Hand-over after the visit to the mine warfare school.

They train minehunter crews and need a remotely operated mine disposal vehicle: uncrewed, fed by cable from the ship, it swims to a mine that the ship has found, lets go a charge and comes home. Their charge is an inert practice weight, which we supply too. They want four vehicles a year.

**Stowage and hoisting**
- Hangar space: 3.4 m long, 2.5 m wide, 1.5 m high with lifting gear.
- No more than 1,200 kg in air with its charge.
- One crane hook. It must hang within 10 degrees of level, shed its water within 20 s, and stand twice its weight in a swell.
- It will hit the ship's side. Stowed propellers need protection from lines and knocks.

**In the water**
- 200 m depth, 6 knots in still water, and it must turn on the spot.
- If power fails, it must float up by itself.
- It must report heading, depth and height above the seabed, and answer the ship's acoustic tracking.

**The charge**
- 100 kg in air. Allow three times its weight for snatch.
- It must stay held if power fails, and the ship must be unable to release it on deck or in the top 5 m of water.
- The vehicle must stay under control after the drop.

**The ship's side**
- 440 V three-phase, 13 kW at most, and one RS-485 pair, all in the tether.
- The tether's strength member ends in a 16 mm shackle and may pull 3 kN.
- The crew has a bench and hand tools, so repairs must be a matter of unscrewing and unplugging.

This is a premium product: getting it back matters more than price, but they will compare offers.

For our side: we are a marine metalworking shop. We have no laminating, and four vehicles a year won't pay for press tools.

The designer's answer:

**What the sea and the hook ask**

At 200 m the pressure is 1,025 × 9.81 × 200 = 2.0 MPa. I estimate 1,060 kg with the charge, so hoisting at twice the weight is 20.8 kN. The charge's latch must hold 3 × 100 × 9.81 = 2,943 N, which I round up to 3,000 N.

**Design decisions**

1. **Two propellers, 1,560 mm apart, and no rudder.** A slim body with one propeller and rudders has less drag, but its rudder cannot turn it without driving it ahead. Two propellers run against each other turn the vehicle on the spot. They sit in nacelles either side of a broad, saucer-shaped hull.

2. **The hull floods.** A dry saucer with a crown of 2,550 mm radius and a 9 mm wall would buckle at 1.21 × 70,000 × (9/2,550)² = 1.1 MPa at best. Flooded, it bears no depth. Without laminating, I cast it in A356 as two shells. Six 180 mm belly ports drain it.

3. **The charge hangs in the middle.** Even at 70 N in water, dropping a charge hung 1 m ahead of the hull's middle would tip the vehicle more than 10 degrees: 70 × 1.135 = 79 N m, against 1,060 × 9.81 × 0.04 = 416 N m of righting moment. It therefore sits in a 750 mm trunk under the vertical propeller.

4. **The charge is light in water.** Solid iron of 100 kg weighs 840 N in the sea. Dropping it would leave the vehicle over 900 N light, against about 290 N of vertical thrust. An iron bell filled with syntactic foam weighs only 70 N there. The vehicle is 75 N light with it and 145 N without, half the thrust.

5. **Dry nacelle tubes, flooded tails.** The tube is 420 mm across with a 10 mm wall. The short-cylinder formula gives buckling at about 6 MPa, three times the pressure. Scaled by thickness to the power 2.5, a 6 mm wall would buckle at 1.7 MPa. A 30 mm cap closes the tube and passes the inverter's heat to the sea.

6. **One oil-filled drive cartridge in each tail.** It enters from aft through a 148 mm bore, which limits its width.
   - At the same diameter, a direct-drive motor would need 3.6 × 110 = 396 mm of stack. One planetary stage of 1 + 78/30 = 3.6 lets 110 mm do.
   - The motor's 13 N m becomes 46.8 N m at 1,000 rpm before losses. The 394 mm propeller takes an estimated 37 to 46 N m, so there is no margin at the top of that range. The torque must be measured in the tank, and the speed held below 1,000 rpm if the motor can't give it.
   - Two 7207 bearings take the thrust, up to 1.4 kN.
   - The oil is kept 0.5 bar above the sea, so the shaft seal does not bear the depth.

7. **A bought vertical motor.** It gives 12 N m at 1,200 rpm, which is what its propeller takes. Water passes mainly through seven 105 mm turret holes, the middle one 13 mm above the motor. They have 48 per cent of the duct's area and cost thrust, but keep large objects out.

8. **Two hooks that weight cannot open.** The lug bears on an arc about the hooks' pivots.
   - At 1,500 N each, a hook's 12 × 16 mm shank sees about 1,500 × 19/512 + 1,500/192 = 63 MPa; 316 yields at 205.
   - Each arm of the spider that carries the latch takes 750 N over 240 mm. That gives 47 to 94 MPa, depending on how stiffly the trunk holds it. The sheet yields at 160 MPa, and at about 65 beside its welds, which see 47 at most.
   - Opening needs an estimated 1,700 N; the actuator gives 2,500 N. A spring drives it back and shuts the hooks when power fails.
   - The arming relay needs its own command and a pressure switch that closes at 10 m.

9. **The frame carries the hoist.** Rails and beams are 80 × 60 × 5 mm 6061 box. Posts rise from the rails to two pads under the deck, and the bridle's clevises screw through the deck into them. At twice the weight, a straight-up pull 28 mm outside the posts bends the pads with 10,400 × 28/9,600 = 30 MPa; the rails' bending must still be worked out. A single central eye would stand in the vertical propeller's water.

10. **Trim by foam and lead.** Eighteen foam floats add to the lift of the dry tubes. Ten fixed weights and sixteen discs set the trim, and the discs are reached through the belly ports.

11. **Plugs that fit only their own service.** The bow housing holds supply, fuses, contactor, boards and the vertical drive's inverter on one rack. Besides the tether's own connector, wet-mate plugs come in five sizes, one for each service. Plugs of one service, such as the two nacelles', can still be swapped, so each plug and its socket must be marked with the same number. Compass, transponder, responder, depth gauge and sounder are bought.

12. **Rubber where it hits.** Neoprene bumpers ring the bow and flanks, and guards cover the outboard fins. Clip-on tail covers and sliding inlet covers protect stowed propellers.

**Making four a year**

- Shells, hatches and tail cones: A356 sand castings with draft. The shells are used as cast and drilled; hatches and cones are machined at their joints.
- Turret, duct, nacelle noses and shrouds: spun 5052, so they are round with plain bends.
- Nacelle tubes and trunk: rolled and welded 5052.
- Frame: sawn, drilled and welded. Lift and foot pads are drilled after welding, and shims take up the cast shells' heights.
- Pressure caps and drive housings: turned 6061, hard anodised.
- Latch: milled and turned 316. Sun and planet gears: hobbed 16MnCr5. Ring gears: 316.
- Propellers: investment cast and bored. Bumpers and guards: moulded. Floats: routed.

**Putting it together**

1. Weld the frame, nacelle bodies and housings.
2. Build each drive, fill it with oil and bolt it into its cone.
3. Close the nacelles and housings, and vacuum test them.
4. Fit latch, nacelles, housings, cables and floats to the frame.
5. Lower the frame into the bottom shell, fit the vertical drive and close the deck.
6. Fit bumpers, hatches, turret, bridle, fins with shrouds, propellers and covers.
7. Hang the charge and trim in a tank.

For service, take off hatches and bumpers, then turret, clevises, rim and stern screws. The deck then lifts straight up. The electronics rack draws out on the bench.

**Against the brief**

- Stowage: met in length and width, at 3,030 × 2,220 mm. The height is 1,340 mm with the bridle up as drawn, and open until the spreader bar is worked out.
- Mass: met on estimate, at a nominal 1,000 kg and an expected 1,060 kg.
- Level on the hook: 6 degrees estimated with the charge. Without it the centre of mass lies 54 mm aft of the bridle's pins instead of 40, and higher, which makes about 9 degrees. That is close to 10, so it must be worked out again with the spreader bar. Draining: 10 s estimated. Both to be tested.
- Twice the weight: missed. The bridle's legs also pull inward, and the deck must share that load. A spreader bar must take this pull, so that the legs draw straight up on the clevises; its section, its drag, and its height within the hangar's 1.5 m, must be worked out. It dives with the vehicle, over the turret: a round tube of 60 mm would drag with about 370 N at 6 knots, a sixth of what the hull does. At least 0.53 m above the thrust line, that would also push the bow up with 370 × 0.53 = 196 N m, almost half the righting moment. Trim discs must come off for its weight, and what it costs in righting moment and vertical thrust must be checked in the tank. With the bar on, the hoist is to be proof tested.
- 200 m: calculated for the nacelle tubes; the assembled vehicle is to be pressure tested.
- 6 knots: missed on estimate. With 9.4 kW at the shafts, half of it useful, 1.5 m² of frontal area and a drag coefficient of 0.3, I get about 5.3 knots without the spreader bar. Its 370 N on top of the hull's 2,200 N leaves 5.3 × (2,200/2,570)^(1/3) = 5.03 knots. Six would need nearly 16 kW at the shafts alone. On 9.4 kW the drag must fall by 1 − (5.03/6)³ = 41 per cent, which means a slimmer hull, and whether that still holds enough foam must be worked out. Would 5 knots do?
- Turning on the spot: expected from the layout, to be tested.
- 13 kW: not shown yet. The shafts take 10.9 kW, and the main motors and inverters lose 2 × (0.35 + 0.15) = 1.0 kW. The losses of the gears and the vertical drive and the 24 V supply come on top of these 11.9 kW and must be measured, as the margin is thin. Both main motors at peak would need 18.8 kW, so the command board must still be programmed to hold the three drives to 10.9 kW at the shafts together, or to less if the losses ask for it.
- Floating up without power: 75 N of reserve in sea water of 1,025 kg/m³, to be confirmed in the tank with the spreader bar on. Water one per cent lighter takes about 105 N, so discs must come off for it.
- Control after the drop: 145 N against 290 N, to be tested. The bow should rise by no more than about 3 degrees.
- Charge held at 3,000 N: calculated for hooks and spider, to be proof loaded.
- Held without power: by the spring, to be tested.
- No release in the top 5 m: by the 10 m switch, to be tested. Loading on deck needs a separate lead on the latch's plug.
- Tether: partly met. The lug takes the shackle and is to be proof loaded. It is cast on the bottom shell, backed by a rib inside, and its eye lies on the thrust line behind the stern's edge: under the stern, 133 mm lower, 3 kN would make 399 N m, almost all the righting moment. But the eye is 1.19 m aft of the centre of mass, and 3 kN slanting up by 7 degrees still makes 3,000 × sin 7° × 1.19 = 435 N m, more than the righting moment. A taut tether at full thrust would pitch the bow down steeply, so for now the ship must pay out slack. This stays open: buoyancy only 40 mm above mass is too little. Either lead must go lower and foam higher, or the tether must pull on a bail pivoted near the centre of mass.
- Reports and tracking: a sensor for each is fitted; compass and transponder are to be tested in place.
- Knocks and stowed propellers: covered; impact is to be tested.
- Hand-tool repair: met for plugged and screwed units; a damaged weld goes ashore, and so does an opened drive, which must be pumped empty and refilled with oil. We therefore supply a filled spare drive and a spare shroud with fins, to be kept on board. The fins, and the angles on the cones that take them, are welded in jigs so that the spare fits.
- Price: not costed; it must be before we make an offer.

The model that follows doesn't yet have the spreader bar, nor a cure for the tether's pull, and we won't release it for manufacture without both. The spares don't delay it, but the hull's shape waits for your answer on speed.

design.py (build123d, millimetres) builds the pieces and their assembly, and ends with product, the parts list, where each made piece names the folder of its shop programs. Its other words: bodies: what moves as one, the first standing still; joins: how the copies of a body hold; joints: a tree, each at 0 in the pose drawn; stops: copies that meet at the end of a range; loops: pins that close a linkage; couples: gears, screws, belts and cables; springs: their two ends; cables: drawn only; order: each copy with the way it comes from, and how far; show: about six seconds of the product at work; bends: pressed aside as the other moves; carries: the load of its use; yearly: how many are made in a year; spec: the ratings, loads, sizes and flows of such a product; drives: what moves each axis; tools: tool points with their payload; balances: it walks, flies, swims or balances; tolerances: datums, sizes and fits that matter, by piece. Part 1 of 4:

FILE: design.py
import functools
import math

from build123d import *

# S-4 mine disposal vehicle. x points aft from the turret's axis, y to starboard; heights are from the hull's middle plane.

MID = 500  # the middle plane above the belly
CLEAR = {3: 3.4, 4: 4.5, 5: 5.5, 6: 6.6, 8: 9, 10: 11, 12: 13.5, 16: 17.5, 20: 21, 24: 25, 30: 31}
PITCH = {3: 0.5, 4: 0.7, 5: 0.8, 6: 1, 8: 1.25, 10: 1.5, 12: 1.75, 16: 2, 20: 2.5, 24: 3}
SLIP, SEAT_PLAY = 0.06, 0.3  # a spigot is this much under its bore; the larger for those over 140
O_LEAD = (1.1, 3)  # the 20 degree lead-in of a bore that an O-ring enters: across and along
UP = (Align.CENTER, Align.CENTER, Align.MIN)
DOWN = (Align.CENTER, Align.CENTER, Align.MAX)


def sin(a):
    return math.sin(math.radians(a))


def cos(a):
    return math.cos(math.radians(a))


def tan(a):
    return math.tan(math.radians(a))


def circle(r, count, start=0):
    """Evenly spaced points on a pitch circle."""
    return [(r * cos(start + 360 * k / count), r * sin(start + 360 * k / count)) for k in range(count)]


def outline(points, plane=Plane.XY):
    """A sketch through (u, v) corners; (u, v, r) rounds that corner."""
    with BuildSketch() as sketch:
        with BuildLine():
            Polyline([p[:2] for p in points], close=True)
        make_face()
        for p in points:
            if len(p) > 2:
                fillet(sketch.vertices().sort_by_distance((p[0], p[1], 0))[0], p[2])
    face = sketch.face()
    return plane * (face if face.normal_at().Z > 0 else -face)


def section(points):
    """The half section (r, z) of a round piece."""
    return outline(points, Plane.XZ)


def stepped(start, outside, inside=(), lead=0.5, sealed=None):
    """The half section of a turned piece: rows of (diameter, end) from z = start. Each shoulder and mouth that a mating piece passes gets a lead-in; sealed is the bore that an O-ring enters."""
    def run(rows, out):
        points, sizes = [], [out * d for d, _ in rows]
        for k, (d, end) in enumerate(rows):
            begin = rows[k - 1][1] if k else start
            for z, beyond, way in ((begin, sizes[:k][::-1], 1), (end, sizes[k + 1:], -1)):
                step = min([lead, *(0.4 * (sizes[k] - other) / 2 for other in beyond[:1])])
                open_end = d and lead and all(other < sizes[k] for other in beyond)
                across, along = O_LEAD if out < 0 and d == sealed else (step, step)
                points += [(d / 2 - out * across, z), (d / 2, z + way * along)][::way] if open_end else [(d / 2, z)]
        return points

    return section(run(outside, 1) + run(inside or [(0, outside[-1][1])], -1)[::-1])


def ring(outer, inner, length, start=0):
    """A plain sleeve along z."""
    with BuildPart() as part:
        with BuildSketch(top(start)):
            Circle(outer / 2)
            Circle(inner / 2, mode=Mode.SUBTRACT)
        extrude(amount=length)
    return part.part


def drill(spots, d, depth, plane=Plane.XY):
    """Holes with a drill's point, sunk into the plane at the given spots."""
    with BuildPart() as hole:
        revolve(section([(0, 3), (d / 2, 3), (d / 2, -depth), (0, -depth - d / 2 / tan(59))]), Axis.Z)
    return [plane * Pos(*spot) * hole.part for spot in spots]


def tap(spots, d, depth, plane=Plane.XY, pitch=None):
    """Blind tapped holes: the thread at its major diameter, and the tap drill three pitches deeper."""
    pitch = pitch or PITCH[d]
    core, floor = (d - pitch) / 2, -depth - 3 * pitch
    with BuildPart() as hole:
        revolve(section([(0, 3), (d / 2, 3), (d / 2, -depth), (core, -depth), (core, floor), (0, floor - core / tan(59))]), Axis.Z)
    return [plane * Pos(*spot) * hole.part for spot in spots]


def bore(spots, d, depth, plane=Plane.XY, above=3):
    """Flat-bottomed or through holes, sunk into the plane."""
    return [plane * Pos(*spot, -depth) * Solid.make_cylinder(d / 2, depth + above) for spot in spots]


def top(z):
    return Plane.XY.offset(z)


def under(z):
    return Plane((0, 0, z), x_dir=(1, 0, 0), z_dir=(0, 0, -1))


def radial(azimuth, r, z=0, rise=0):
    """A plane at radius r that looks outward, and upward by rise; its x runs round the axis."""
    return Plane((r * cos(azimuth), r * sin(azimuth), z), x_dir=(-sin(azimuth), cos(azimuth), 0), z_dir=(cos(azimuth) * cos(rise), sin(azimuth) * cos(rise), sin(rise)))


def boss(x, y, r, z0, z1, draft=2):
    """A cast boss with its free face, of radius r, at z1."""
    way = (0, 0, 1 if z1 > z0 else -1)
    return Solid.make_cone(r + abs(z1 - z0) * tan(draft), r, abs(z1 - z0), Plane((x, y, z0), z_dir=way))


def pad(x, y, length, width, z0, z1, corner=12):
    """A cast pad with its free face at z1."""
    grow = abs(z1 - z0) * tan(3)
    wires = [outline([(x + i * (length / 2 + g), y + j * (width / 2 + g), corner + g) for i, j in ((-1, -1), (1, -1), (1, 1), (-1, 1))], top(z)).outer_wire() for z, g in ((z0, grow), (z1, 0))]
    return Solid.make_loft(wires, True)


# ---------------------------------------------------------------- hull
WALL = 9  # cast shells; the shop has no laminating
CROWN_R, CROWN_Z = 2550, 382
KNUCKLE_R, KNUCKLE_A = 320, 21
SHELF_Z, SHELF_FLAT, SHELF_R, SHELF_A, STERN_R = 115, 1090, 330, 30, 85
SHELF_CORNER = (1165, 570)  # the stern is cut back at 45 degrees from here
SKIRT_R, BLEND_R, LIP, LIP_RUN = 90, 75, 6.5, 14
NACELLE_Y, NACELLE_R, WAY_GAP = 780, 210, 2.5  # a seam between shoulder and nacelle
BAND_R, BAND_Z, BAND_END = 1062, 97, 450  # the rebate under the bumper
WAY_NOTCH = [(380, 15), (397, 60), (420, 90), (440, 107), (460, 107), (460, 15)]  # blunts the wall under the bumper, where the nacelle leaves it
RIM_R, RIM_T, RIM_BOLT_R = 1090, 14, 1076
RIM_BOLTS = [(RIM_BOLT_R * cos(a), side * RIM_BOLT_R * sin(a)) for a in (76, 90, 104, 118, 150, 162, 174) for side in (-1, 1)]
RIM_DOWELS, RIM_DOWEL = [(RIM_BOLT_R * cos(83), side * RIM_BOLT_R * sin(83)) for side in (-1, 1)], (7.97, 8.03)  # reamed through both shells once they are screwed together; tight below, eased above
BUMPER_SCREW_A = {"flank": (73, 85, 97, 109, 121), "bow": (147, 159, 171, 189, 201, 213)}  # up into the lower flange, between the rim screws
BUMPER_SCREWS = [(RIM_BOLT_R * cos(a), RIM_BOLT_R * sin(a)) for a in (*BUMPER_SCREW_A["bow"], *(side * a for side in (-1, 1) for a in BUMPER_SCREW_A["flank"]))]
HATCH_A, HATCH_W, HATCH_H, HATCH_END, HATCH_FLOOR = 134, 210, 135, 100, 990  # azimuth, half axes, end radius, floor of its pocket
HATCH_SCREWS = [(-135, 25), (45, -62), (34, 119)]  # aft along the rim, and up
HATCH_WAY = (115, 0, 160)  # hand hole to the bay that the floats leave ahead of each nacelle
COAMING_R, COAMING_T, COAMING_Z = 412, 16, 407
WELL_X, WELL_R, WELL_Z, WELL_FLOOR, WELL_DRAFT, WELL_RIM = 758, 140, 165, 16, 8, 8
DOME_SCREWS = circle(70, 3, 60)  # of the aft dome; the fore dome is turned end for end
SENSOR_SCREWS, SENSOR_PIN, SENSOR_PIN_HOLE, SENSOR_WAY = circle(40, 2, 90), (40, 0), 6.1, 20  # a pilot and a pin line the sensor under each dome up with the keel, and two screws clamp it
LIFT_X, LIFT_Y, LIFT_Z, LIFT_UNDER, LIFT_PITCH = 95, 568, 329, 286, 48
LIFT_SCREWS = [(LIFT_X, side * LIFT_Y + k * LIFT_PITCH / 2) for side in (-1, 1) for k in (-1, 1)]
EYES = [(225, -542, 336), (225, 542, 336), (-510, 0, 352)]  # for tag lines and lashings; the vehicle is hoisted by its bridle only
PLUGS, PLUG_D, PLUG_Z = [(-112, -470), (-112, 470)], 96, 322
VENTS, VENT_D = [(307, -655), (307, 655)], 25
CLEAT_Y, CLEAT_T, CLEAT_EYE = 460, 20, (672, 312)
CLEAT = [(566, 706, 232), (668, 702, 351)]
UNIT_X, UNIT_Z, UNIT_AXIS = 503, 345, 102  # the upper stern unit: post, its seat; its axis above that
LOW_UNIT_X, LOW_UNIT_Z, LOW_UNIT_AXIS = 590, 325, 58  # its head is 50 above the belly, and stays off the deck up to 7 degrees of pitch
UNIT_HEAD, UNIT_BOSS, UNIT_BOSS_T, UNIT_THREAD = (135, 168), 35, 30, 36  # the head's diameter, and where it ends aft of the post's flat; the post's boss and thread
UNIT_REST = [(LOW_UNIT_X + 120, LOW_UNIT_X + 190, 250), (LOW_UNIT_X + 138, LOW_UNIT_X + 158, LOW_UNIT_Z + LOW_UNIT_AXIS - UNIT_HEAD[0] / 2)]  # backs the lower head against a knock from below
POST_DOWEL, DOWEL_TIGHT, DOWEL_FREE = 26, 5.97, 6.5  # a dowel ahead of each post's axis keeps it from turning
TOW_LUG, TOW_EYE = (20, (1100, 1356, 1), (1150, 1262, 120)), (1325, 0)  # behind the stern, on the thrust line, for the shackle on the tether's strength member
TOW_EAR, TOW_RIB = (22, (1303, 1350, -8), (1306, 1345, 28)), (1240, 0, 120, 12, 130, 3, 4)  # the lug's upper half, clear of the deck's edge; the rib behind it, from the stern screw's boss
STERN_X, STERN_SEAT, STERN_Y = 1178, 70, 350  # screws through the shelf
BELLY = [(505, 320), (503, 368), (492, 370), (404, MID, 25)]
BELLY_HOLES, BELLY_HOLE_D, BELLY_HOLE_AT = 10, 18, (482, 385, 34)  # along the belly's seam: radius, depth and lean
BELLY_FLOOR, BELLY_OPEN, KEEL_LUG_R, KEEL_LUG_W = 20, 365, 315, 44
TRUNK_BOLT_A = [22.5 + 45 * k for k in range(8)]
TRUNK_BOLTS = circle(340, len(TRUNK_BOLT_A), TRUNK_BOLT_A[0])
BELLY_PORT_R, BELLY_PORT_D = 615, 180  # six ports drain the hull in 10 s as it is hoisted, and let an arm in to trim weights, anodes and plugs
BELLY_PORTS = [(BELLY_PORT_R * cos(a), side * BELLY_PORT_R * sin(a)) for a in (46, 90, 134) for side in (-1, 1)]
BALLAST_ROWS = [(830, 206, (4.4, 13.2, 22)), (705, 246, (11, 21.4))]  # radius, depth of the seats, degrees each side of the bow
BALLAST = [(-r * cos(a), side * r * sin(a), z) for r, z, angles in BALLAST_ROWS for a in angles for side in (-1, 1)]
SOUNDER_X, SOUNDER_Z, SOUNDER_PITCH = -620, 282, 80
EARTH_BOSS, EARTH_TAP = (620, 340, 246), 11  # the shells' earth screw: aft, to starboard, down
TURRET_Z, TURRET_H, TURRET_R, TURRET_A, TURRET_T, TURRET_BEND = 498, 155, 385, 28, 4, 10  # top, height, top radius, lean of the side
TOGGLE_A, TOGGLE_Z, TOGGLE_PIN, TOGGLE_SCREWS = range(30, 360, 60), 420, (0, -18), [(-11, 24), (11, 24)]  # the turret's latches

CROWN_C = (0, CROWN_Z - CROWN_R)
KNUCKLE_C = ((CROWN_R - KNUCKLE_R) * sin(KNUCKLE_A), CROWN_C[1] + (CROWN_R - KNUCKLE_R) * cos(KNUCKLE_A))


def on_crown(a, inset=0):
    return ((CROWN_R - inset) * sin(a), CROWN_C[1] + (CROWN_R - inset) * cos(a))


def on_knuckle(a, inset=0):
    return (KNUCKLE_C[0] + (KNUCKLE_R - inset) * sin(a), KNUCKLE_C[1] + (KNUCKLE_R - inset) * cos(a))


def knuckle_angle(z, inset=0):
    return math.degrees(math.acos((z - KNUCKLE_C[1]) / (KNUCKLE_R - inset)))


def deck(x, y):
    """Height of the crown."""
    return CROWN_C[1] + math.sqrt(CROWN_R**2 - x * x - y * y)


def turret_side(azimuth, base=0):
    """The turret's outside at a latch."""
    return radial(azimuth, TURRET_R + (TURRET_Z - TOGGLE_Z) * tan(TURRET_A), TOGGLE_Z - base, TURRET_A)


def saucer():
    """Half the saucer: a spherical crown and a knuckle."""
    start, end = on_knuckle(KNUCKLE_A), on_knuckle(88)
    with BuildPart() as knuckle:
        with BuildSketch(Plane.XZ):
            with BuildLine():
                RadiusArc(start, end, KNUCKLE_R)
                Polyline(end, (0, end[1]), (0, start[1]), start)
            make_face()
        revolve(axis=Axis.Z)
    with BuildPart() as crown:
        with Locations((0, 0, CROWN_C[1])):
            Sphere(CROWN_R, rotation=(90, 0, 0))
        with Locations((0, 0, start[1])):
            Box(3000, 3000, 1000, align=UP, mode=Mode.INTERSECT)
    return Solid(Shell([*crown.faces().filter_by(GeomType.SPHERE), *(Rot(0, 0, -90) * knuckle.part).faces().sort_by(Axis.Z)[:-1]]))


def shelf(inset, floor):
    """The flat stern between the nacelles, or the room in it."""
    with BuildPart() as body:
        with BuildSketch(Plane.XZ):
            with BuildLine():
                flat = Line((500, SHELF_Z - inset), (SHELF_FLAT, SHELF_Z - inset))
                roll = JernArc(flat @ 1, flat % 1, SHELF_R - inset, -SHELF_A)
                drop = (roll @ 1).Y - (STERN_R - inset) * cos(SHELF_A)
                nose = JernArc(roll @ 1, roll % 1, STERN_R - inset, SHELF_A - math.degrees(math.acos(-drop / (STERN_R - inset))))
                Polyline(nose @ 1, *([((nose @ 1).X + 1, floor)] if floor else []), (500, floor), flat @ 0)
            make_face()
        extrude(amount=NACELLE_Y, both=True)
    return body.part


def stern_corner(side, inset=0):
    """The plane of a stern corner, looking outward."""
    return Plane((SHELF_CORNER[0], side * SHELF_CORNER[1], 0), z_dir=(cos(45), side * sin(45), tan(2))).offset(-inset)


def blend(body):
    """The shoulder that runs the hull into the starboard nacelle: the track of a ball that rolls on both."""
    reach = NACELLE_R + LIP + BLEND_R
    tracks = [((800, a), (300, a)) for a in range(-6, 107, 14)] + [((x, 105), (x, 150)) for x in range(710, 1240, 65)]
    sections = []
    for free, sunk in ((Vector(a), Vector(b)) for a, b in tracks):
        for _ in range(16):
            at = (free + sunk) / 2
            centre = Vector(at.X, NACELLE_Y + reach * cos(at.Y), reach * sin(at.Y))
            gap, toe, _ = body.distance_to_with_closest_points(centre)
            free, sunk = (at, sunk) if gap > BLEND_R - 0.6 else (free, at)
        hull, tube = (toe - centre).normalized(), (Vector(centre.X, NACELLE_Y, 0) - centre).normalized()
        between = (hull + tube).normalized()
        arc = [centre + way * BLEND_R for way in (hull, between, tube)]
        lip = arc[2] + (tube * tube.dot(hull) - hull).normalized() * LIP_RUN  # ends blunt, so that it can be cast
        back = [arc[2], lip, lip + tube * 12, arc[1] + between * 40, arc[0] + hull * 12, arc[0]]
        sections.append(Wire([Edge.make_three_point_arc(*arc), *(Edge.make_line(p, q) for p, q in zip(back, back[1:]))]))
    return Solid.make_loft(sections)


@functools.cache
def smooth_hull():
    """What both shells have: saucer, stern shelf and shoulders."""
    centre_z = SHELF_Z + SKIRT_R - 0.2
    lean = knuckle_angle(centre_z, -SKIRT_R + 0.2)
    centre = on_knuckle(lean, -SKIRT_R + 0.2)
    toe, heel = (centre[0] - SKIRT_R * sin(lean), centre[1] - SKIRT_R * cos(lean)), (centre[0], centre_z - SKIRT_R)
    with BuildPart() as body:
        add([saucer(), shelf(0, 0)])
        with BuildSketch(Plane.XZ.rotated((0, 0, -44))):
            with BuildLine():
                RadiusArc(heel, toe, SKIRT_R)
                Polyline(toe, (toe[0] - 20, heel[1] - 20), (heel[0], heel[1] - 20), heel)
            make_face()
        revolve(axis=Axis.Z, revolution_arc=88)
        shoulder = blend(body.part)
        add([shoulder, shoulder.mirror(Plane.XZ)])
        split(bisect_by=Plane.XY)
        add(rebate(), mode=Mode.SUBTRACT)
        for side in (-1, 1):
            split(bisect_by=stern_corner(side), keep=Keep.BOTTOM)
    return body.part


def rebate():
    """What is cut from the rim to take the bumper and the flange's bolts."""
    with BuildPart() as cut:
        revolve(section([(RIM_R + 1, -10), (RIM_R, RIM_T), (BAND_R + 2.5, RIM_T), (BAND_R - 0.5, BAND_Z + 12), (1200, BAND_Z + 12), (1200, -10)]), Axis.Z)
        split(bisect_by=Plane((BAND_END, 0, 0), z_dir=(1, 0, -tan(1.5))), keep=Keep.BOTTOM)
    return cut.part


def hatch_plane(side):
    return radial(side * HATCH_A, HATCH_FLOOR)


def hatch_spot(side, aft, up):
    return (-side * aft, up)


def four_arcs(long, short, end):
    """An oval with these half axes and end radius."""
    hub = long - end
    lean = math.degrees(math.atan2((hub**2 + short**2 - end**2) / (2 * (short - end)) - short, hub))
    u, v = hub + end * cos(lean), end * sin(lean)
    marks = [(u, -v), (long, 0), (u, v), (0, short), (-u, v), (-long, 0), (-u, -v), (0, -short), (u, -v)]
    return Wire([Edge.make_three_point_arc(*marks[k:k + 3]) for k in (0, 2, 4, 6)])


def oval(grow=0):
    """The hatch's outline."""
    return Face(four_arcs(HATCH_W + grow, HATCH_H + grow, HATCH_END + grow))


def hatch_oval(side, grow, back, depth=150):
    with BuildPart() as pocket:
        extrude(hatch_plane(side).offset(-back) * oval(grow), back + depth, hatch_plane(side).z_dir)
    return pocket.part


def nacelle_way(side):
    return Solid.make_cylinder(NACELLE_R + WAY_GAP, 1200, Plane((150, side * NACELLE_Y, 0), x_dir=(0, 0, -1), z_dir=(1, 0, 0)))


@functools.cache
def hull_room():
    """The flooded room in a shell, swept by a strickle of straight runs."""
    inset = WALL - 0.6
    sweep = [on_crown(a, inset) for a in (8, 12, 15, 18, KNUCKLE_A)] + [on_knuckle(a, inset) for a in (32, 43)]
    with BuildPart() as room:
        revolve(section([(0, -60), (0, sweep[0][1]), *sweep, (BAND_R - WALL, BAND_Z - 6), (BAND_R - WALL + 4, -60)]), Axis.Z)
        add(shelf(WALL, -60))
        revolve(outline([(1010, 100), (1010, 137), (1062, SHELF_Z - WALL - 1), (1062, 100)], Plane.XZ.rotated((0, 0, -36))), Axis.Z, 72)
        for side in (-1, 1):
            split(bisect_by=stern_corner(side, WALL), keep=Keep.BOTTOM)
            add(hatch_oval(side, WALL, 16), mode=Mode.SUBTRACT)
    return room.part


def hull_openings():
    """The nacelles' ways and the hatch pockets with their hand holes."""
    hand = [Solid.make_cylinder(HATCH_WAY[2] / 2, 60, Plane(hatch_plane(side).from_local_coords((*hatch_spot(side, *HATCH_WAY[:2]), -40)), x_dir=(0, 0, -1), z_dir=hatch_plane(side).z_dir)) for side in (-1, 1)]
    blunt = [extrude(outline(WAY_NOTCH, Plane.XZ.offset(-side * (NACELLE_Y + 150))), 65, (0, side, 0)) for side in (-1, 1)]
    return [*(nacelle_way(side) for side in (-1, 1)), *(hatch_oval(side, 0, 0) for side in (-1, 1)), *hand, *blunt]


def lug(y, thick, foot, head):
    """An upright cast lug with draft; foot and head are (x from, x to, z)."""
    (a, d, low), (b, c, high) = foot, head
    grow = (high - low) * tan(1.5)
    return Pos(a, y, low) * Rot(90, 0, 0) * Pos(0, 0, -thick / 2 - grow) * Solid.make_wedge(d - a, high - low, thick + 2 * grow, b - a, grow, c - a, thick + grow)


def bowl_halves(x, y, z, r, corner, draft=WELL_DRAFT):
    """A drafted hollow in the deck."""
    with BuildPart() as half:
        revolve(section([(0, 0), (r - corner, 0), (r, corner), (r + (200 - corner) * tan(draft), 200), (0, 200)]), Axis.Z, 180)
    return [Pos(x, y, z) * Rot(0, 0, a) * half.part for a in (90, 270)]


@functools.cache
def upper_body():
    """The upper shell's outside."""
    with BuildPart() as body:
        add(smooth_hull())
        for half in bowl_halves(-WELL_X, 0, WELL_Z, WELL_R, 6) + bowl_halves(WELL_X, 0, WELL_Z, WELL_R, 6):
            add(half, mode=Mode.SUBTRACT)
        fillet([edge for rim in body.faces().filter_by(GeomType.SPHERE)[0].inner_wires() for edge in rim.edges()], WELL_RIM)
        for hollow in [(x, y, PLUG_Z, PLUG_D / 2 + 2, 1.5) for x, y in PLUGS] + [(STERN_X, 0, STERN_SEAT, 10, 1, 2)]:
            for half in bowl_halves(*hollow):
                add(half, mode=Mode.SUBTRACT)
        add(boss(0, 0, COAMING_R, 330, COAMING_Z))
        add([pad(LIFT_X, side * LIFT_Y, 78, 100, 296, LIFT_Z) for side in (-1, 1)])
        add([boss(x, y, 20, z - 32, z, 8) for x, y, z in EYES])
        add(boss(UNIT_X, 0, UNIT_BOSS, 320, UNIT_Z))
        add([lug(side * CLEAT_Y, CLEAT_T, *CLEAT) for side in (-1, 1)])
    return body.part


@functools.cache
def upper_room():
    with BuildPart() as room:
        add(hull_room())
        for x in (-WELL_X, WELL_X):
            add(boss(x, 0, WELL_R + WALL - 2, WELL_Z + 200, WELL_Z - WELL_FLOOR, WELL_DRAFT), mode=Mode.SUBTRACT)
        add([pad(LIFT_X, side * LIFT_Y, 78, 100, 340, LIFT_UNDER) for side in (-1, 1)], mode=Mode.SUBTRACT)
        add([boss(x, y, 20, z, z - 40) for x, y, z in EYES], mode=Mode.SUBTRACT)
        add([boss(x, y, PLUG_D / 2 + WALL + 4, 370, PLUG_Z - 14) for x, y in PLUGS], mode=Mode.SUBTRACT)
        add(boss(UNIT_X, 0, UNIT_BOSS, 350, UNIT_Z - UNIT_BOSS_T), mode=Mode.SUBTRACT)
        add([boss(STERN_X, y, 20, SHELF_Z + 10, 0) for y in (-STERN_Y, 0, STERN_Y)], mode=Mode.SUBTRACT)
        add([boss(0, 0, COAMING_R - COAMING_T - 1, 250, COAMING_Z + 40, 1.5), boss(UNIT_X, 0, UNIT_THREAD / 2 + 1, UNIT_Z - 40, UNIT_Z + 8, 1.5)])
    return room.part


@functools.cache
def lower_body():
    """The lower shell's outside, belly up, as it is cast."""
    with BuildPart() as body:
        add(smooth_hull())
        revolve(section([(0, BELLY[0][1]), *BELLY, (0, MID)]), Axis.Z)
        add([boss(LOW_UNIT_X, 0, UNIT_BOSS, 298, LOW_UNIT_Z), lug(0, 14, *UNIT_REST), lug(0, *TOW_LUG), Rot(180, 0, 0) * lug(0, *TOW_EAR)])
        for half in bowl_halves(STERN_X, -STERN_Y, STERN_SEAT, 10, 1, 2) + bowl_halves(STERN_X, STERN_Y, STERN_SEAT, 10, 1, 2):
            add(half, mode=Mode.SUBTRACT)
    return body.part


@functools.cache
def lower_room():
    with BuildPart() as room:
        add(hull_room())
        revolve(section([(0, 300), (495, 300), (492, 355), (487, 361), (405, MID - BELLY_FLOOR), (BELLY_OPEN, MID - BELLY_FLOOR), (BELLY_OPEN - 2, MID + 40), (0, MID + 40)]), Axis.Z)
        with BuildSketch(top(MID - BELLY_FLOOR)):
            with PolarLocations(KEEL_LUG_R + 40, len(TRUNK_BOLT_A), TRUNK_BOLT_A[0]):
                RectangleRounded(80, KEEL_LUG_W, 12)
        extrude(amount=BELLY_FLOOR, mode=Mode.SUBTRACT)
        add(boss(LOW_UNIT_X, 0, UNIT_BOSS, 340, LOW_UNIT_Z - UNIT_BOSS_T), mode=Mode.SUBTRACT)
        add(boss(LOW_UNIT_X, 0, UNIT_THREAD / 2 + 1, LOW_UNIT_Z - 40, LOW_UNIT_Z + 8, 1.5))
        add([boss(STERN_X, y, 20, SHELF_Z + 10, 0) for y in (-STERN_Y, 0, STERN_Y)], mode=Mode.SUBTRACT)
        add([boss(x, -y, 15, z + 50, z) for x, y, z in (*BALLAST, EARTH_BOSS)], mode=Mode.SUBTRACT)
        add([pad(SOUNDER_X, 0, 50, 110, 320, SOUNDER_Z), pad(*TOW_RIB)], mode=Mode.SUBTRACT)
    return room.part


def belly_ports():
    return bore(BELLY_PORTS, BELLY_PORT_D, 130, top(360))


def hatch_taps(up):
    """The hatch screws that fall in the upper (1) or the lower (-1) shell."""
    return [hole for side in (-1, 1) for aft, z in HATCH_SCREWS if z * up > 0 for hole in bore([hatch_spot(side, aft, z * up)], 8, 20, hatch_plane(side))]


def make_upper_shell():
    with BuildPart() as shell:
        add(upper_body())
        add([upper_room(), *hull_openings()], mode=Mode.SUBTRACT)
        holes = bore(RIM_BOLTS, CLEAR[8], RIM_T + 1, top(RIM_T)) + bore(LIFT_SCREWS, CLEAR[16], 50, top(LIFT_Z)) + hatch_taps(1)
        holes += bore(RIM_DOWELS, RIM_DOWEL[1], RIM_T + 1, top(RIM_T)) + drill([(UNIT_X - POST_DOWEL, 0)], DOWEL_FREE, 10, top(UNIT_Z))
        holes += [hole for x, y, z in EYES for hole in bore([(x, y)], 16, 45, top(z))]
        holes += bore(PLUGS, 24, 20, top(PLUG_Z)) + bore(VENTS, VENT_D, 40, top(290))
        for x in (-WELL_X, WELL_X):
            for spots, d in ((DOME_SCREWS, 8), (SENSOR_SCREWS, 6), ([SENSOR_PIN], SENSOR_PIN_HOLE), ([(0, 0), (0, -120), (0, 120)], SENSOR_WAY)):
                holes += bore([(x + u * x / WELL_X, v) for u, v in spots], d, 20, top(WELL_Z))
        holes += bore([(STERN_X, 0)], CLEAR[10], STERN_SEAT + 1, top(STERN_SEAT)) + tap([(STERN_X, -STERN_Y), (STERN_X, STERN_Y)], 10, 25, under(0))
        holes += [hole for side in (-1, 1) for hole in bore([CLEAT_EYE], 18, 40, Plane.XZ.offset(side * CLEAT_Y + 20))]
        holes += [hole for a in TOGGLE_A for hole in bore([TOGGLE_PIN], 13, 55, turret_side(a))]
        add(holes, mode=Mode.SUBTRACT)
    return shell.part


def make_lower_shell():
    with BuildPart() as shell:
        add(lower_body())
        add([lower_room(), *hull_openings()], mode=Mode.SUBTRACT)
        add(belly_ports(), mode=Mode.SUBTRACT)
        holes = bore(RIM_BOLTS + BUMPER_SCREWS, 8, RIM_T + 1, top(RIM_T)) + bore(TRUNK_BOLTS, 10, BELLY_FLOOR + 1, top(MID)) + hatch_taps(-1)
        holes += bore(RIM_DOWELS, RIM_DOWEL[0], RIM_T + 1, top(RIM_T)) + drill([(LOW_UNIT_X - POST_DOWEL, 0)], DOWEL_FREE, 10, top(LOW_UNIT_Z))
        holes += [hole for x, y, z in BALLAST for hole in tap([(x, -y)], 12, 23, under(z))] + bore([TOW_EYE], 18, 40, Plane.XZ.offset(20))
        holes += bore([(STERN_X, -STERN_Y), (STERN_X, STERN_Y)], CLEAR[10], STERN_SEAT + 1, top(STERN_SEAT)) + tap([(STERN_X, 0)], 10, 25, under(0))
        holes += bore([(SOUNDER_X, 0)], 25, 40, under(SOUNDER_Z)) + tap([(SOUNDER_X, k * SOUNDER_PITCH / 2) for k in (-1, 1)], 6, 12, under(SOUNDER_Z))
        holes += tap([EARTH_BOSS[:2]], 5, EARTH_TAP, under(EARTH_BOSS[2]))
        holes += [hole for k in range(BELLY_HOLES) for hole in bore([(0, 0)], BELLY_HOLE_D, 16, radial(360 * k / BELLY_HOLES, *BELLY_HOLE_AT))]
        holes += bore(circle(440, 4, 45), 25, 75, top(475))  # they drain the belly
        add(holes, mode=Mode.SUBTRACT)
    return shell.part


# ---------------------------------------------------------------- bumper and hatches
# The bumpers lie dry in the rebate, on sleeved screws from below. To open the hull: hatches and bumpers off, then turret, clevises, rim and stern screws, and the deck lifts straight up.
BUMPER_R, BUMPER_EDGE, BUMPER_GAP, BUMPER_LIP = 1110, 1076, 1.5, 60
BUMPER_SEAT, SLEEVE_12, M8_WASHER = 70, 12, (16, 8.4, 1.6)  # the washers' seat under the middle plane; the sleeves and washers of bumpers and domes
HATCH_RECESS, HATCH_SEAT = 40, 22  # the screws' counterbores, and their floor above the hatch's back


def bumper_section():
    """A crowned C that lies in the rebate and on the flange's edge, and covers its bolts."""
    lip = lambda z: BAND_R + 2.5 - 3 * (z - RIM_T) / (BAND_Z + 12 - RIM_T)
    with BuildSketch(Plane.XZ) as sketch:
        with BuildLine():
            ThreePointArc((BUMPER_EDGE, -BAND_Z), (BUMPER_R, 0), (BUMPER_EDGE, BAND_Z))
            half = [(BUMPER_EDGE, BAND_Z), (lip(BAND_Z), BAND_Z), (lip(BUMPER_LIP), BUMPER_LIP), (RIM_R - 4, 30), (RIM_R, RIM_T)]
            Polyline(*half, (RIM_R + RIM_T / (RIM_T + 10), 0), *[(r, -z) for r, z in half[::-1]])
        make_face()
    return sketch.sketch.face()


def bumper_arc(start, end):
    with BuildPart() as arc:
        revolve(Rot(0, 0, start) * bumper_section(), Axis.Z, end - start)
    return arc.part


def bumper_holes(angles):
    """Through the lower lip, for a sleeve and the head of its screw."""
    half = [(0, -BAND_Z - 20), (M8_WASHER[0] / 2 + 1, -BAND_Z - 20), (M8_WASHER[0] / 2 + 0.5, -BUMPER_SEAT), (SLEEVE_12 / 2 + 0.6, -BUMPER_SEAT), (SLEEVE_12 / 2, -RIM_T), (0, -RIM_T)]
    with BuildPart() as hole:
        revolve(section(half), Axis.Z)
    return [Rot(0, 0, a) * Pos(RIM_BOLT_R, 0) * hole.part for a in angles]


def make_bow_bumper():
    with BuildPart() as bumper:
        add(bumper_arc(HATCH_A, 360 - HATCH_A))
        add([*(hatch_oval(side, 0, 0) for side in (-1, 1)), *bumper_holes(BUMPER_SCREW_A["bow"])], mode=Mode.SUBTRACT)
    return bumper.part


def make_flank_bumper(side):
    with BuildPart() as bumper:
        add(bumper_arc(*sorted((side * 60, side * HATCH_A))))
        split(bisect_by=Plane.YZ.offset(BAND_END - 1), keep=Keep.BOTTOM)
        add([hatch_oval(side, 0, 0), nacelle_way(side), *bumper_holes([side * a for a in BUMPER_SCREW_A["flank"]])], mode=Mode.SUBTRACT)
    return bumper.part


def hatch_form(inset):
    """The hull's rim round the hatch: knuckle above and below, the bumper's rebate between."""
    lean = knuckle_angle(BAND_Z, inset)
    with BuildPart() as rim:
        with BuildSketch(Plane.XZ.rotated((0, 0, -16))):
            with BuildLine():
                half = [on_knuckle(36, inset), on_knuckle(lean - 2, inset)]
                if inset:
                    half.append((BAND_R + 2 - inset, 60))
                    Polyline(*half, *[(r, -z) for r, z in half[::-1]], close=True)
                else:
                    half = [on_knuckle(36), on_knuckle(knuckle_angle(BAND_Z + 1)), (BAND_R - 0.2, BAND_Z + 1), (BAND_R + 2.5, RIM_T)]
                    for k in (-1, 1):
                        ThreePointArc(*[(r, k * z) for r, z in (half[0], on_knuckle(45), half[1])])
                    Polyline(*half[1:], *[(r, -z) for r, z in half[:0:-1]])
                    Line(half[0], (half[0][0], -half[0][1]))
            make_face()
        revolve(axis=Axis.Z, revolution_arc=32)
    return Location(radial(0, HATCH_FLOOR)).inverse() * rim.part


def hatch_spots(side):
    return [hatch_spot(side, *screw) for screw in HATCH_SCREWS]


def hatch_body():
    with BuildPart() as body:
        extrude(oval(-BUMPER_GAP), 100, taper=1.2)
        add(hatch_form(0), mode=Mode.INTERSECT)
    return body.part


def hatch_room(side):
    with BuildPart() as room:
        extrude(Pos(0, 0, -20) * oval(-BUMPER_GAP - 6.5), 120, taper=1.5)
        add(hatch_form(7), mode=Mode.INTERSECT)
        add([boss(u, v, HATCH_RECESS / 2 + 6, 90, 0) for u, v in hatch_spots(side)], mode=Mode.SUBTRACT)
    return room.part


def make_hatch(side):
    with BuildPart() as hatch:
        add(hatch_body())
        add(hatch_room(side), mode=Mode.SUBTRACT)
        add(bore(hatch_spots(side), CLEAR[8], HATCH_SEAT + 1, top(HATCH_SEAT)) + bore(hatch_spots(side), HATCH_RECESS, 0, top(HATCH_SEAT), 90), mode=Mode.SUBTRACT)
    return hatch.part


def facing_holes(side):
    return [boss(u, v, HATCH_RECESS / 2, 140, 0, 1) for u, v in hatch_spots(side)[:2]]


def make_hatch_facing(side):
    with BuildPart() as facing:
        add(Location(radial(0, HATCH_FLOOR)).inverse() * bumper_arc(-14, 14))
        extrude(oval(-BUMPER_GAP), 140, mode=Mode.INTERSECT)
        add(facing_holes(side), mode=Mode.SUBTRACT)
    return facing.part


# ---------------------------------------------------------------- turret
TURRET_HOLE, TURRET_HOLES = 105, [(0, 0), *circle(228, 6, 30)]
STRUT_A, WING_R, TOGGLE_BASE = (60, 180, 300), 288, 2
ARCH_D = 150  # side arches, over the deck plugs
NOTCH_W, NOTCHES = 76, [(0, 416, 30), (180, 436, 15)]  # at the stern unit's post and round the fore eye bolt: azimuth, radius, corner


def turret_cutouts():
    """The arches and notches in plan."""
    notches = [Rot(0, 0, a) * outline([(490, -NOTCH_W / 2), (r, -NOTCH_W / 2, corner), (r, NOTCH_W / 2, corner), (490, NOTCH_W / 2)]) for a, r, corner in NOTCHES]
    return [Pos(*spot) * Face(Wire.make_circle(ARCH_D / 2)) for spot in PLUGS] + notches


def make_turret():
    """Its origin is the middle of the top."""
    rim, corner = (TURRET_R + TURRET_H * tan(TURRET_A), -TURRET_H), TURRET_R - TURRET_T * tan(45 - TURRET_A / 2)
    with BuildPart() as turret:
        revolve(section([(0, 0), (TURRET_R, 0, TURRET_BEND + TURRET_T), rim, (rim[0] - TURRET_T * cos(TURRET_A), rim[1] - TURRET_T * sin(TURRET_A)), (corner, -TURRET_T, TURRET_BEND), (0, -TURRET_T)]), Axis.Z)
        extrude(turret_cutouts(), -TURRET_H - 10, (0, 0, 1), mode=Mode.SUBTRACT)
        holes = bore(TURRET_HOLES, TURRET_HOLE, 10) + bore(circle(WING_R, 3, STRUT_A[0]), CLEAR[6], 10)
        for a in TOGGLE_A:
            holes += bore(TOGGLE_SCREWS, 4, 8, turret_side(a, TURRET_Z)) + bore([TOGGLE_PIN], 11, 8, turret_side(a, TURRET_Z))
        add(holes, mode=Mode.SUBTRACT)
    return turret.part


def make_turret_latch():
    """Bought: a plunger whose pin goes through the turret into the coaming; drawn shut, in one piece"""
    with BuildPart() as latch:
        with BuildSketch():
            RectangleRounded(38, 72, 8)
            with Locations(TOGGLE_SCREWS):
                Circle(CLEAR[4] / 2, mode=Mode.SUBTRACT)
        extrude(amount=TOGGLE_BASE)
        with Locations(TOGGLE_PIN):
            Cylinder(11, 22, align=UP)
            Cylinder(5, 40, align=DOWN)
            with Locations((0, 0, 15)):
                Box(44, 8, 8)
            with Locations((0, 16, 17)):
                Box(9, 56, 9, align=UP)
    return latch.part


def make_wing_screw():
    with BuildPart() as screw:
        Cylinder(3, 16, align=DOWN)
        Cylinder(7, 9, align=UP)
        extrude(outline([(-6, 2), (6, 2), (18, 9, 3), (16, 19, 3), (4, 9), (-4, 9), (-16, 19, 3), (-18, 9, 3)], Plane.XZ), 1.5, both=True)
    return screw.part


# ---------------------------------------------------------------- lifting gear
CLEVIS_PIN, CLEVIS_R, CLEVIS_W, CLEVIS_GAP, CLEVIS_BASE, CLEVIS_FOOT = 56, 46, 68, 32, 18, 96
BRIDLE_X, BRIDLE_KNEE, BRIDLE_TOP, BRIDLE_LOW = 140, (150, 385), 445, 285  # from the pins: aft lean; sleeve ends, top and bottom of the loop
ROPE_D, STAY_D, SLEEVE_D = 14, 8, 42
EYE_Z, EYE_R, EYE_T = 31, 24.5, 14  # DIN 580 M16
HOLDER_L, HOLDER_DROP = 44, 27  # a line holder; its middle under the cleat's top


def make_clevis():
    with BuildPart() as clevis:
        with BuildSketch(Plane.YZ):
            with BuildLine():
                Polyline((-CLEVIS_R, CLEVIS_PIN), (-CLEVIS_FOOT / 2, 0), (CLEVIS_FOOT / 2, 0), (CLEVIS_R, CLEVIS_PIN))
                ThreePointArc((CLEVIS_R, CLEVIS_PIN), (0, CLEVIS_PIN + CLEVIS_R), (-CLEVIS_R, CLEVIS_PIN))
            make_face()
            with Locations((0, CLEVIS_PIN)):
                Circle(CLEAR[20] / 2, mode=Mode.SUBTRACT)
        extrude(amount=CLEVIS_W / 2, both=True)
        with Locations((0, 0, CLEVIS_BASE)):
            Box(CLEVIS_GAP, 120, 120, align=UP, mode=Mode.SUBTRACT)
        add(bore([(0, k * LIFT_PITCH / 2) for k in (-1, 1)], CLEAR[16], 20, top(CLEVIS_BASE)), mode=Mode.SUBTRACT)
    return clevis.part


def bridle_leg(side):
    """The ends of a leg's straight run, from the middle between the pins."""
    eye, knee = Vector(0, side * LIFT_Y, 0), Vector(BRIDLE_X, side * BRIDLE_KNEE[0], BRIDLE_KNEE[1])
    neck = eye + Vector(0, -side * 52, 40)
    return eye, neck, knee


def make_bridle():
    """Bought: wire rope with two pressed eyes; a thin stay keeps the hook in the middle."""
    with BuildPart() as rope:
        for side in (-1, 1):
            eye, neck, knee = bridle_leg(side)
            with Locations(eye):
                Cylinder(21, CLEVIS_GAP - 0.4, rotation=(0, 90, 0))
            add(Solid.make_cylinder(ROPE_D / 2 + 2, (neck - eye).length + 4, Plane(eye, z_dir=neck - eye)))
            add(Solid.make_cylinder(ROPE_D / 2, (knee - neck).length + 4, Plane(neck - (knee - neck).normalized() * 2, z_dir=knee - neck)))
            add(Solid.make_cylinder(ROPE_D + 2, 36, Plane(knee, z_dir=knee - neck)))
            with Locations(eye):
                Cylinder(10.25, CLEVIS_GAP, rotation=(0, 90, 0), mode=Mode.SUBTRACT)
        _, neck, knee = bridle_leg(1)
        end = knee + (knee - neck).normalized() * 22
        for z, drop, d in ((BRIDLE_TOP, -5, ROPE_D), (BRIDLE_LOW, 7.5, STAY_D)):
            path = Edge.make_three_point_arc((end.X + drop, end.Y, end.Z), (end.X + drop, 0, z), (end.X + drop, -end.Y, end.Z))
            add(Solid.sweep(Plane(path @ 0, z_dir=path % 0) * Face(Wire.make_circle(d / 2)), path))
    return rope.part


def make_bridle_sleeve():
    _, neck, knee = bridle_leg(1)
    return ring(SLEEVE_D, ROPE_D, round((knee - neck).length) - 14)


def make_eye_bolt():
    with BuildPart() as bolt:
        Cylinder(8, 27, align=DOWN)
        Cone(17.5, 13, 12, align=UP)
        with Locations((0, 0, EYE_Z)):
            Torus(EYE_R, EYE_T / 2, rotation=(90, 0, 90))
    return bolt.part


def make_shackle():
    """Bought dee shackle; its pin's axis is y."""
    with BuildPart() as shackle:
        with BuildSketch():
            with BuildLine():
                for r in (16, 32):
                    Polyline((0, r), (-72, r))
                    ThreePointArc((-72, r), (-72 - r, 0), (-72, -r))
                    Polyline((0, -r), (-72, -r))
                for k in (-1, 1):
                    Line((0, 16 * k), (0, 32 * k))
            make_face()
        extrude(amount=9, both=True)
        with Locations((0, -24, 0), (0, 24, 0)):
            Cylinder(18, 16, rotation=(90, 0, 0))
        Cylinder(8, 70, rotation=(90, 0, 0), mode=Mode.SUBTRACT)
    return shackle.part


def make_shackle_pin():
    with BuildPart() as pin:
        Cylinder(8, 64, align=DOWN)
        Cylinder(12, 8, align=UP)
    return pin.part


def make_line_holder():
    """Bought; it stands on the aft edge of a cleat."""
    with BuildPart() as holder:
        with BuildSketch(Plane.YZ):
            add(outline([(-CLEAT_T / 2, 0), (CLEAT_T / 2, 0), (CLEAT_T / 2, CLEAT_T, 8), (-CLEAT_T / 2, CLEAT_T, 8)]))
            with Locations((0, CLEAT_T / 2)):
                Circle(4, mode=Mode.SUBTRACT)
        extrude(amount=HOLDER_L / 2, both=True)
    return holder.part


def make_deck_plug():
    """Shuts a vent in the deck."""
    with BuildPart() as plug:
        revolve(stepped(-14, [(24, -4), (20, 0), (PLUG_D, 18), (40, 26)]), Axis.Z)
    return plug.part


# ---------------------------------------------------------------- domes and stern units
DOME_D, DOME_H, DOME_SIDE, DOME_SEAT, DOME_BORE, DOME_ROOM = 210, 115, 70, 46, 100, 66
DOME_HOLE, DOME_HOLE_Z, DOME_HOLES, DOME_SEAM = 8, 55, 9, 40  # flood holes round the side, and one on top for the air
SEAM_W, SEAM_DEPTH = 2, 1  # the seams of domes and stern units are grooves
SENSOR_D, SENSOR_H, SENSOR_SEAT = 96, 62, 52
POST_D, POST_OVER, POST_ROUND, POST_FLAT, POST_FOOT, POST_HOLE_Z = 55, 26, 12, 20, (66, 12), 22  # POST_OVER: its top above the unit's axis
UNIT_BORE, UNIT_RELIEF, POST_STUB, BODY_STUB = 22, (33, 4), 52, 13  # the M36 x 2 stubs yield at 680 N m, which is 4 kN sideways at the head
UNIT_NECK, UNIT_CONE, UNIT_RING, UNIT_CAP, UNIT_TIP = (52, 14), (88, 95), (116, 112), 14, 40  # diameters, and where each ends aft of the post's flat
UNIT_SOCKET, UNIT_SCREWS = (90, 115), circle(56, 4, 45)
UNIT_HOLE, UNIT_HOLES, UNIT_HOLE_Z = 7, 8, (62, 145)  # flood holes across post and cone, and round the head


def dome_section():
    seam = [(DOME_D / 2 - depth, DOME_SEAM + up) for depth, up in ((0, 0), (SEAM_DEPTH, 0), (SEAM_DEPTH, SEAM_W), (0, SEAM_W))]
    with BuildSketch(Plane.XZ) as sketch:
        with BuildLine():
            Polyline((0, DOME_H), (0, DOME_ROOM), (DOME_BORE / 2, DOME_ROOM), (DOME_BORE / 2, 0), (DOME_D / 2, 0), *seam, (DOME_D / 2, DOME_SIDE))
            shoulder = JernArc((DOME_D / 2, DOME_SIDE), (0, 1), 30, 68)
            TangentArc(shoulder @ 1, (20, DOME_H), tangent=shoulder % 1)
            Line((20, DOME_H), (0, DOME_H))
        make_face()
    return sketch.sketch.face()


def make_dome():
    with BuildPart() as dome:
        revolve(dome_section(), Axis.Z)
        add(bore(DOME_SCREWS, SLEEVE_12 + 0.5, DOME_SEAT + 1, top(DOME_SEAT)) + bore(DOME_SCREWS, 17, 0, top(DOME_SEAT), DOME_H), mode=Mode.SUBTRACT)
        holes = [hole for k in range(DOME_HOLES) for hole in bore([(0, 0)], DOME_HOLE, (DOME_D - DOME_BORE) / 2 + 2, radial(360 * k / DOME_HOLES, DOME_D / 2, DOME_HOLE_Z))]
        add(holes + bore([(0, 0)], DOME_HOLE, DOME_H - DOME_ROOM + 1, top(DOME_H)), mode=Mode.SUBTRACT)
    return dome.part


def make_dome_sensor():
    """Bought, potted, with a pilot round its lead and a locating pin."""
    with BuildPart() as sensor:
        revolve(stepped(-20, [(SENSOR_WAY - 0.2, 0), (SENSOR_D, SENSOR_H)], lead=1), Axis.Z)
        with Locations(SENSOR_PIN):
            Cylinder(3, 8, align=DOWN)
        add(bore(SENSOR_SCREWS, CLEAR[6], SENSOR_H + 1, top(SENSOR_H)) + bore(SENSOR_SCREWS, 11, SENSOR_H - SENSOR_SEAT, top(SENSOR_H)), mode=Mode.SUBTRACT)
    return sensor.part


def unit_stub(length):
    """The corners of a hollow threaded stub under z = 0, with its relief."""
    r, (relief, width) = UNIT_THREAD / 2, UNIT_RELIEF
    return [(UNIT_BORE / 2, 1 - length), (UNIT_BORE / 2 + 1, -length), (r - 1, -length), (r, 1 - length), (r, -width), (relief / 2, -width), (relief / 2, 0)]


def post_section(axis):
    (foot, step), high, roof = POST_FOOT, axis + POST_OVER, axis + UNIT_BORE / 2 + 3
    return section([*unit_stub(POST_STUB), (foot / 2, 0), (foot / 2, step), (POST_D / 2, step), (POST_D / 2, high, POST_ROUND), (0, high), (0, roof), (UNIT_BORE / 2, roof)])


def make_unit_post(axis):
    with BuildPart() as post:
        revolve(post_section(axis), Axis.Z)
        with Locations((POST_FLAT, 0, axis - 32)):
            Box(10, 60, 70, align=(Align.MIN, Align.CENTER, Align.MIN), mode=Mode.SUBTRACT)
        holes = bore([(0, 0)], UNIT_THREAD, 15, radial(0, POST_FLAT, axis)) + bore([(0, 0)], UNIT_THREAD - 2, 21, radial(0, POST_FLAT, axis)) + drill([(-POST_DOWEL, 0)], DOWEL_TIGHT, 9, under(0))
        add(holes + [hole for a in (90, 270) for hole in bore([(0, 0)], UNIT_HOLE, 20, radial(a, POST_D / 2, POST_HOLE_Z))], mode=Mode.SUBTRACT)
    return post.part


def unit_section():
    (neck, a), (cone, b), (collar, c), (head, end), (socket, floor) = ((d / 2, z) for d, z in (UNIT_NECK, UNIT_CONE, UNIT_RING, UNIT_HEAD, UNIT_SOCKET))
    seam = [(collar, c - SEAM_W), (collar - 2 * SEAM_DEPTH, c - SEAM_W), (collar - 2 * SEAM_DEPTH, c)]
    outside = [(neck, 0), (neck, a), (cone, b), (collar, b + 8), *seam, (head - 2, c), (head, c + 2), (head, end - 2), (head - 2, end)]
    return section([*unit_stub(BODY_STUB), *outside, (socket + 2, end), (socket, end - 2), (socket, floor), (UNIT_BORE / 2, floor)])


def make_unit_body():
    with BuildPart() as body:
        revolve(unit_section(), Axis.Z)
        holes = [hole for a in (90, 270) for hole in bore([(0, 0)], UNIT_HOLE, (UNIT_CONE[0] - UNIT_BORE) / 2 + 3, radial(a, UNIT_CONE[0] / 2, UNIT_HOLE_Z[0]))]
        holes += [hole for k in range(UNIT_HOLES) for hole in bore([(0, 0)], UNIT_HOLE, 25, radial(360 * (k + 0.5) / UNIT_HOLES, UNIT_HEAD[0] / 2, UNIT_HOLE_Z[1]))]
        add(holes + tap(UNIT_SCREWS, 6, 14, top(UNIT_HEAD[1])), mode=Mode.SUBTRACT)
    return body.part


def make_unit_cap():
    with BuildPart() as cap:
        revolve(stepped(0, [(UNIT_HEAD[0], UNIT_CAP), (84, UNIT_CAP + 10)], [(56, UNIT_CAP + 10)], 2), Axis.Z)
        add(bore(UNIT_SCREWS, CLEAR[6], 20, top(UNIT_CAP)) + bore(UNIT_SCREWS, 11, 6, top(UNIT_CAP)), mode=Mode.SUBTRACT)
    return cap.part


def make_unit_insert():
    """Bought, potted: the responder above, the tether's connector below. Its origin is at its shoulder."""
    with BuildPart() as insert:
        revolve(stepped(UNIT_SOCKET[1] - UNIT_HEAD[1], [(UNIT_SOCKET[0] - 0.4, 0), (55, UNIT_CAP + UNIT_TIP)], lead=3), Axis.Z)
    return insert.part


# ---------------------------------------------------------------- frame
# The shells are used as cast, so the frame is fitted to them: its pads are drilled after welding, the foot pads with the nacelles centred in their ways, the lift pads through the holes of the dowelled deck;
# shims under the feet and over the lift pads take up the heights, and the latches' holes in the coaming are drilled through the turret.
TRUNK_R, TRUNK_T, FLANGE_T, TRUNK_TOP = 375, 5, 10, 335
TRUNK_LOW = BELLY_FLOOR - MID
TRUNK_H = TRUNK_TOP - TRUNK_LOW - 2 * FLANGE_T
TRUNK_WAY_A, TRUNK_WAY_Z, TRUNK_WAY_D = 135, -50, 30  # the latch cable's plug goes through this hole, and the slit grommet follows it
BEAM_W, BEAM_H, BEAM_T, BEAM_TOP = 80, 60, 5, -35
BEAM_X, AFT_BEAM_X, RAIL_Y, RAIL_END, BOW_BEAM = TRUNK_R + BEAM_W / 2, 920, 500, 1120, 850
PAD_L, PAD_T, FOOT_W, FOOT_X, FOOT_SCREWS = 140, 20, 110, (230, 1050), [(i * 45, j * 20) for i in (-1, 1) for j in (-1, 1)]
RIB_T, RIB_H = 12, 95
CROSS_FLOOD, RAIL_FLOOD = 330, -330  # holes right through, near the ends that are welded shut: the beams flood, bear no pressure, and drain
EARTH_PAD, EARTH_PAD_Y, EARTH_SCREWS, FOOT_EARTH = 60, 395, [(i * 15, j * 15) for i in (-1, 1) for j in (-1, 1)], (24, -35)  # the frame's earth screws, and that of a foot
LIFT_PAD, LIFT_PAD_T, SHIM_T = 160, 30, 5
LIFT_PAD_Y = RAIL_Y - BEAM_W / 2 - 5 + LIFT_PAD / 2
RIVET_D, RIVET_L, RIVET_HEAD, RIVET_T = 13, 22, 18, 1.5  # M10 rivet nuts give the thin beams their threads
BOW_RODS, RAIL_RODS, CROSS_ROD = [(-BEAM_X, 530), (-BEAM_X, 605)], [(-30, RAIL_Y), (540, RAIL_Y)], (BEAM_X, 200)  # the floats' tie rods, to starboard
COMPENSATOR = (-BEAM_X, 700)  # the vertical motor's, behind the starboard hatch
COMPENSATOR_H, ANODES = 82, (-250, 700)
DUCT_SCREWS, TOP_OPEN, GUIDE_R = circle(361, 6, 30), 351, 303
SPIDER_Z, SPIDER_T, SPIDER_ARM, SPIDER_HUB = -80, 12, 80, 130
BUFFERS, LUG_GUIDES = circle(104, 4, 45), circle(54.8, 4, 45)
LATCH_SCREWS = [(i * 20, j * 14) for i in (-1, 1) for j in (-1, 1)]

def make_trunk():
    """The rolled well that carries latch and vertical drive; its seam is butt welded."""
    with BuildPart() as trunk:
        add(ring(2 * TRUNK_R, 2 * (TRUNK_R - TRUNK_T), TRUNK_H))
        add(bore([(0, 0)], TRUNK_WAY_D, 10, radial(TRUNK_WAY_A, TRUNK_R, TRUNK_WAY_Z - TRUNK_LOW - FLANGE_T)), mode=Mode.SUBTRACT)
    return trunk.part


def make_grommet():
    """Its slit is shut by the hole, and is left out"""
    with BuildPart() as grommet:
        revolve(stepped(-TRUNK_T - 3.4, [(TRUNK_WAY_D + 2, -TRUNK_T - 0.3), (TRUNK_WAY_D, 0), (TRUNK_WAY_D + 8, 3)], [(8, 3)]), Axis.Z)
    return grommet.part


def make_keel_flange():
    """Its fingers take the keel screws and guide the payload."""
    with BuildPart() as flange:
        with BuildSketch():
            Circle(TRUNK_R + 6)
            Circle(BELLY_OPEN, mode=Mode.SUBTRACT)
            with PolarLocations(GUIDE_R + 38, len(TRUNK_BOLT_A), TRUNK_BOLT_A[0]):
                RectangleRounded(76, KEEL_LUG_W, 12)
            with Locations(TRUNK_BOLTS):
                Circle(CLEAR[10] / 2, mode=Mode.SUBTRACT)
        extrude(amount=FLANGE_T)
    return flange.part


def make_top_flange():
    with BuildPart() as flange:
        add(ring(2 * TRUNK_R + 12, 2 * TOP_OPEN, FLANGE_T))
        add(bore(DUCT_SCREWS, 8, FLANGE_T + 1, top(FLANGE_T)), mode=Mode.SUBTRACT)
    return flange.part


def make_beam(length, on_top=(), in_sides=(), through=()):
    """Box section along x from 0, with its top at z = 0; holes for rivet nuts in top and sides, and for rods and water right through."""
    with BuildPart() as beam:
        with BuildSketch(Plane.YZ):
            with Locations((0, -BEAM_H / 2)):
                RectangleRounded(BEAM_W, BEAM_H, BEAM_T + 1)
                RectangleRounded(BEAM_W - 2 * BEAM_T, BEAM_H - 2 * BEAM_T, 1, mode=Mode.SUBTRACT)
        extrude(amount=length)
        holes = bore([(x, 0) for x in on_top], RIVET_D, BEAM_T + 1) + bore([(x, 0) for x in through], CLEAR[10], BEAM_H + 1)
        holes += [hole for x in in_sides for k in (-1, 1) for hole in bore([(0, 0)], RIVET_D, BEAM_T + 1, Plane((x, k * BEAM_W / 2, -BEAM_H / 2), z_dir=(0, k, 0)))]
        add(holes, mode=Mode.SUBTRACT)
    return beam.part


def make_bow_beam():
    return make_beam(2 * BOW_BEAM, [BOW_BEAM + COMPENSATOR[1]], through=[BOW_BEAM + k * y for _, y in BOW_RODS for k in (-1, 1)])


def make_cross_beam():
    half = RAIL_Y - BEAM_W / 2
    return make_beam(2 * half, [half + k * CROSS_ROD[1] for k in (-1, 1)], through=[half + k * CROSS_FLOOD for k in (-1, 1)])


def make_rail():
    return make_beam(RAIL_END + TRUNK_R, [x + TRUNK_R for x, _ in RAIL_RODS], [x + TRUNK_R for x in ANODES], [RAIL_FLOOD + TRUNK_R])


def make_lift_post():
    length = LIFT_UNDER - SHIM_T - LIFT_PAD_T - BEAM_TOP
    return make_beam(length, [40, length - 40])  # the holes flood it


def make_bar(length, width, spots, d, thick=PAD_T):
    """A length of flat bar, centred on the origin."""
    with BuildPart() as bar:
        Box(length, width, thick, align=UP)
        add(bore(spots, d, thick + 1, top(thick)), mode=Mode.SUBTRACT)
    return bar.part


def make_foot_pad():
    return make_bar(PAD_L, BEAM_W - 10, FOOT_SCREWS, 12)


def make_foot_shim():
    """Cut 1 to 10 thick, to bring the nacelle to the middle of its way."""
    return make_bar(PAD_L, BEAM_W - 10, FOOT_SCREWS, CLEAR[12], SHIM_T)


def make_foot():
    with BuildPart() as foot:
        add(make_bar(PAD_L, FOOT_W, [(x, y - (FOOT_W - BEAM_W) / 2) for x, y in FOOT_SCREWS], CLEAR[12]))
        add(tap([FOOT_EARTH], 5, EARTH_TAP, top(PAD_T)), mode=Mode.SUBTRACT)
    return foot.part


def make_earth_pad():
    with BuildPart() as earth:
        Box(EARTH_PAD, EARTH_PAD, PAD_T, align=UP)
        add(tap(EARTH_SCREWS, 5, EARTH_TAP, top(PAD_T)), mode=Mode.SUBTRACT)
    return earth.part


def make_lift_pad():
    return make_bar(LIFT_PAD, BEAM_W, [(y - LIFT_PAD_Y, 0) for _, y in LIFT_SCREWS[2:]], 16, LIFT_PAD_T)


def make_lift_shim():
    """Cut 1 to 10 thick, to the gap that is measured between pad and shell."""
    return make_bar(BEAM_W, 96, [(0, k * LIFT_PITCH / 2) for k in (-1, 1)], CLEAR[16], SHIM_T)


def make_rivet_nut():
    """Bought; drawn without the bulge that is set behind the wall"""
    with BuildPart() as nut:
        revolve(stepped(-RIVET_L, [(RIVET_D, 0), (RIVET_HEAD, RIVET_T)], [(10, -10), (10.6, RIVET_T)], 0), Axis.Z)
    return nut.part


def make_foot_rib():
    """Its origin is on the nacelle's axis."""
    with BuildPart() as rib:
        with BuildSketch():
            add(outline([(-NACELLE_R - FOOT_W + 8, PAD_T / 2), (-180, PAD_T / 2), (-180, RIB_H), (-200, RIB_H, 5), (-NACELLE_R - FOOT_W + 8, PAD_T / 2 + 12, 5)]))
            Circle(NACELLE_R, mode=Mode.SUBTRACT)
        extrude(amount=RIB_T)
    return rib.part


def make_spider():
    with BuildPart() as spider:
        with BuildSketch() as sketch:
            Rectangle(2 * TRUNK_R, SPIDER_ARM)
            Rectangle(SPIDER_ARM, 2 * TRUNK_R)
            Circle(SPIDER_HUB)
            fillet([v for v in sketch.vertices() if v.center().length < SPIDER_HUB + 1], 30)
            Circle(TRUNK_R - TRUNK_T - 0.2, mode=Mode.INTERSECT)
            RectangleRounded(24, 180, 6, mode=Mode.SUBTRACT)
        extrude(amount=SPIDER_T)
        add(bore(LATCH_SCREWS, CLEAR[8], SPIDER_T + 1, top(SPIDER_T)) + bore(BUFFERS, 10, SPIDER_T + 1, top(SPIDER_T)) + bore(LUG_GUIDES, 8, SPIDER_T + 1, top(SPIDER_T)), mode=Mode.SUBTRACT)
    return spider.part


def make_compensator():
    """Bought: a spring-loaded rolling diaphragm, 0.5 bar over the sea, with an oil port in its stud and one on top."""
    with BuildPart() as unit:
        revolve(stepped(-RIVET_L - RIVET_T, [(10, 0), (60, 20), (76, 30), (60, 70), (12, COMPENSATOR_H)], lead=1), Axis.Z)
    return unit.part


def make_anode():
    with BuildPart() as anode:
        Cone(24, 21, 24, align=UP)
        add(bore([(0, 0)], CLEAR[10], 30, top(24)) + bore([(0, 0)], 18, 12, top(24)), mode=Mode.SUBTRACT)
    return anode.part
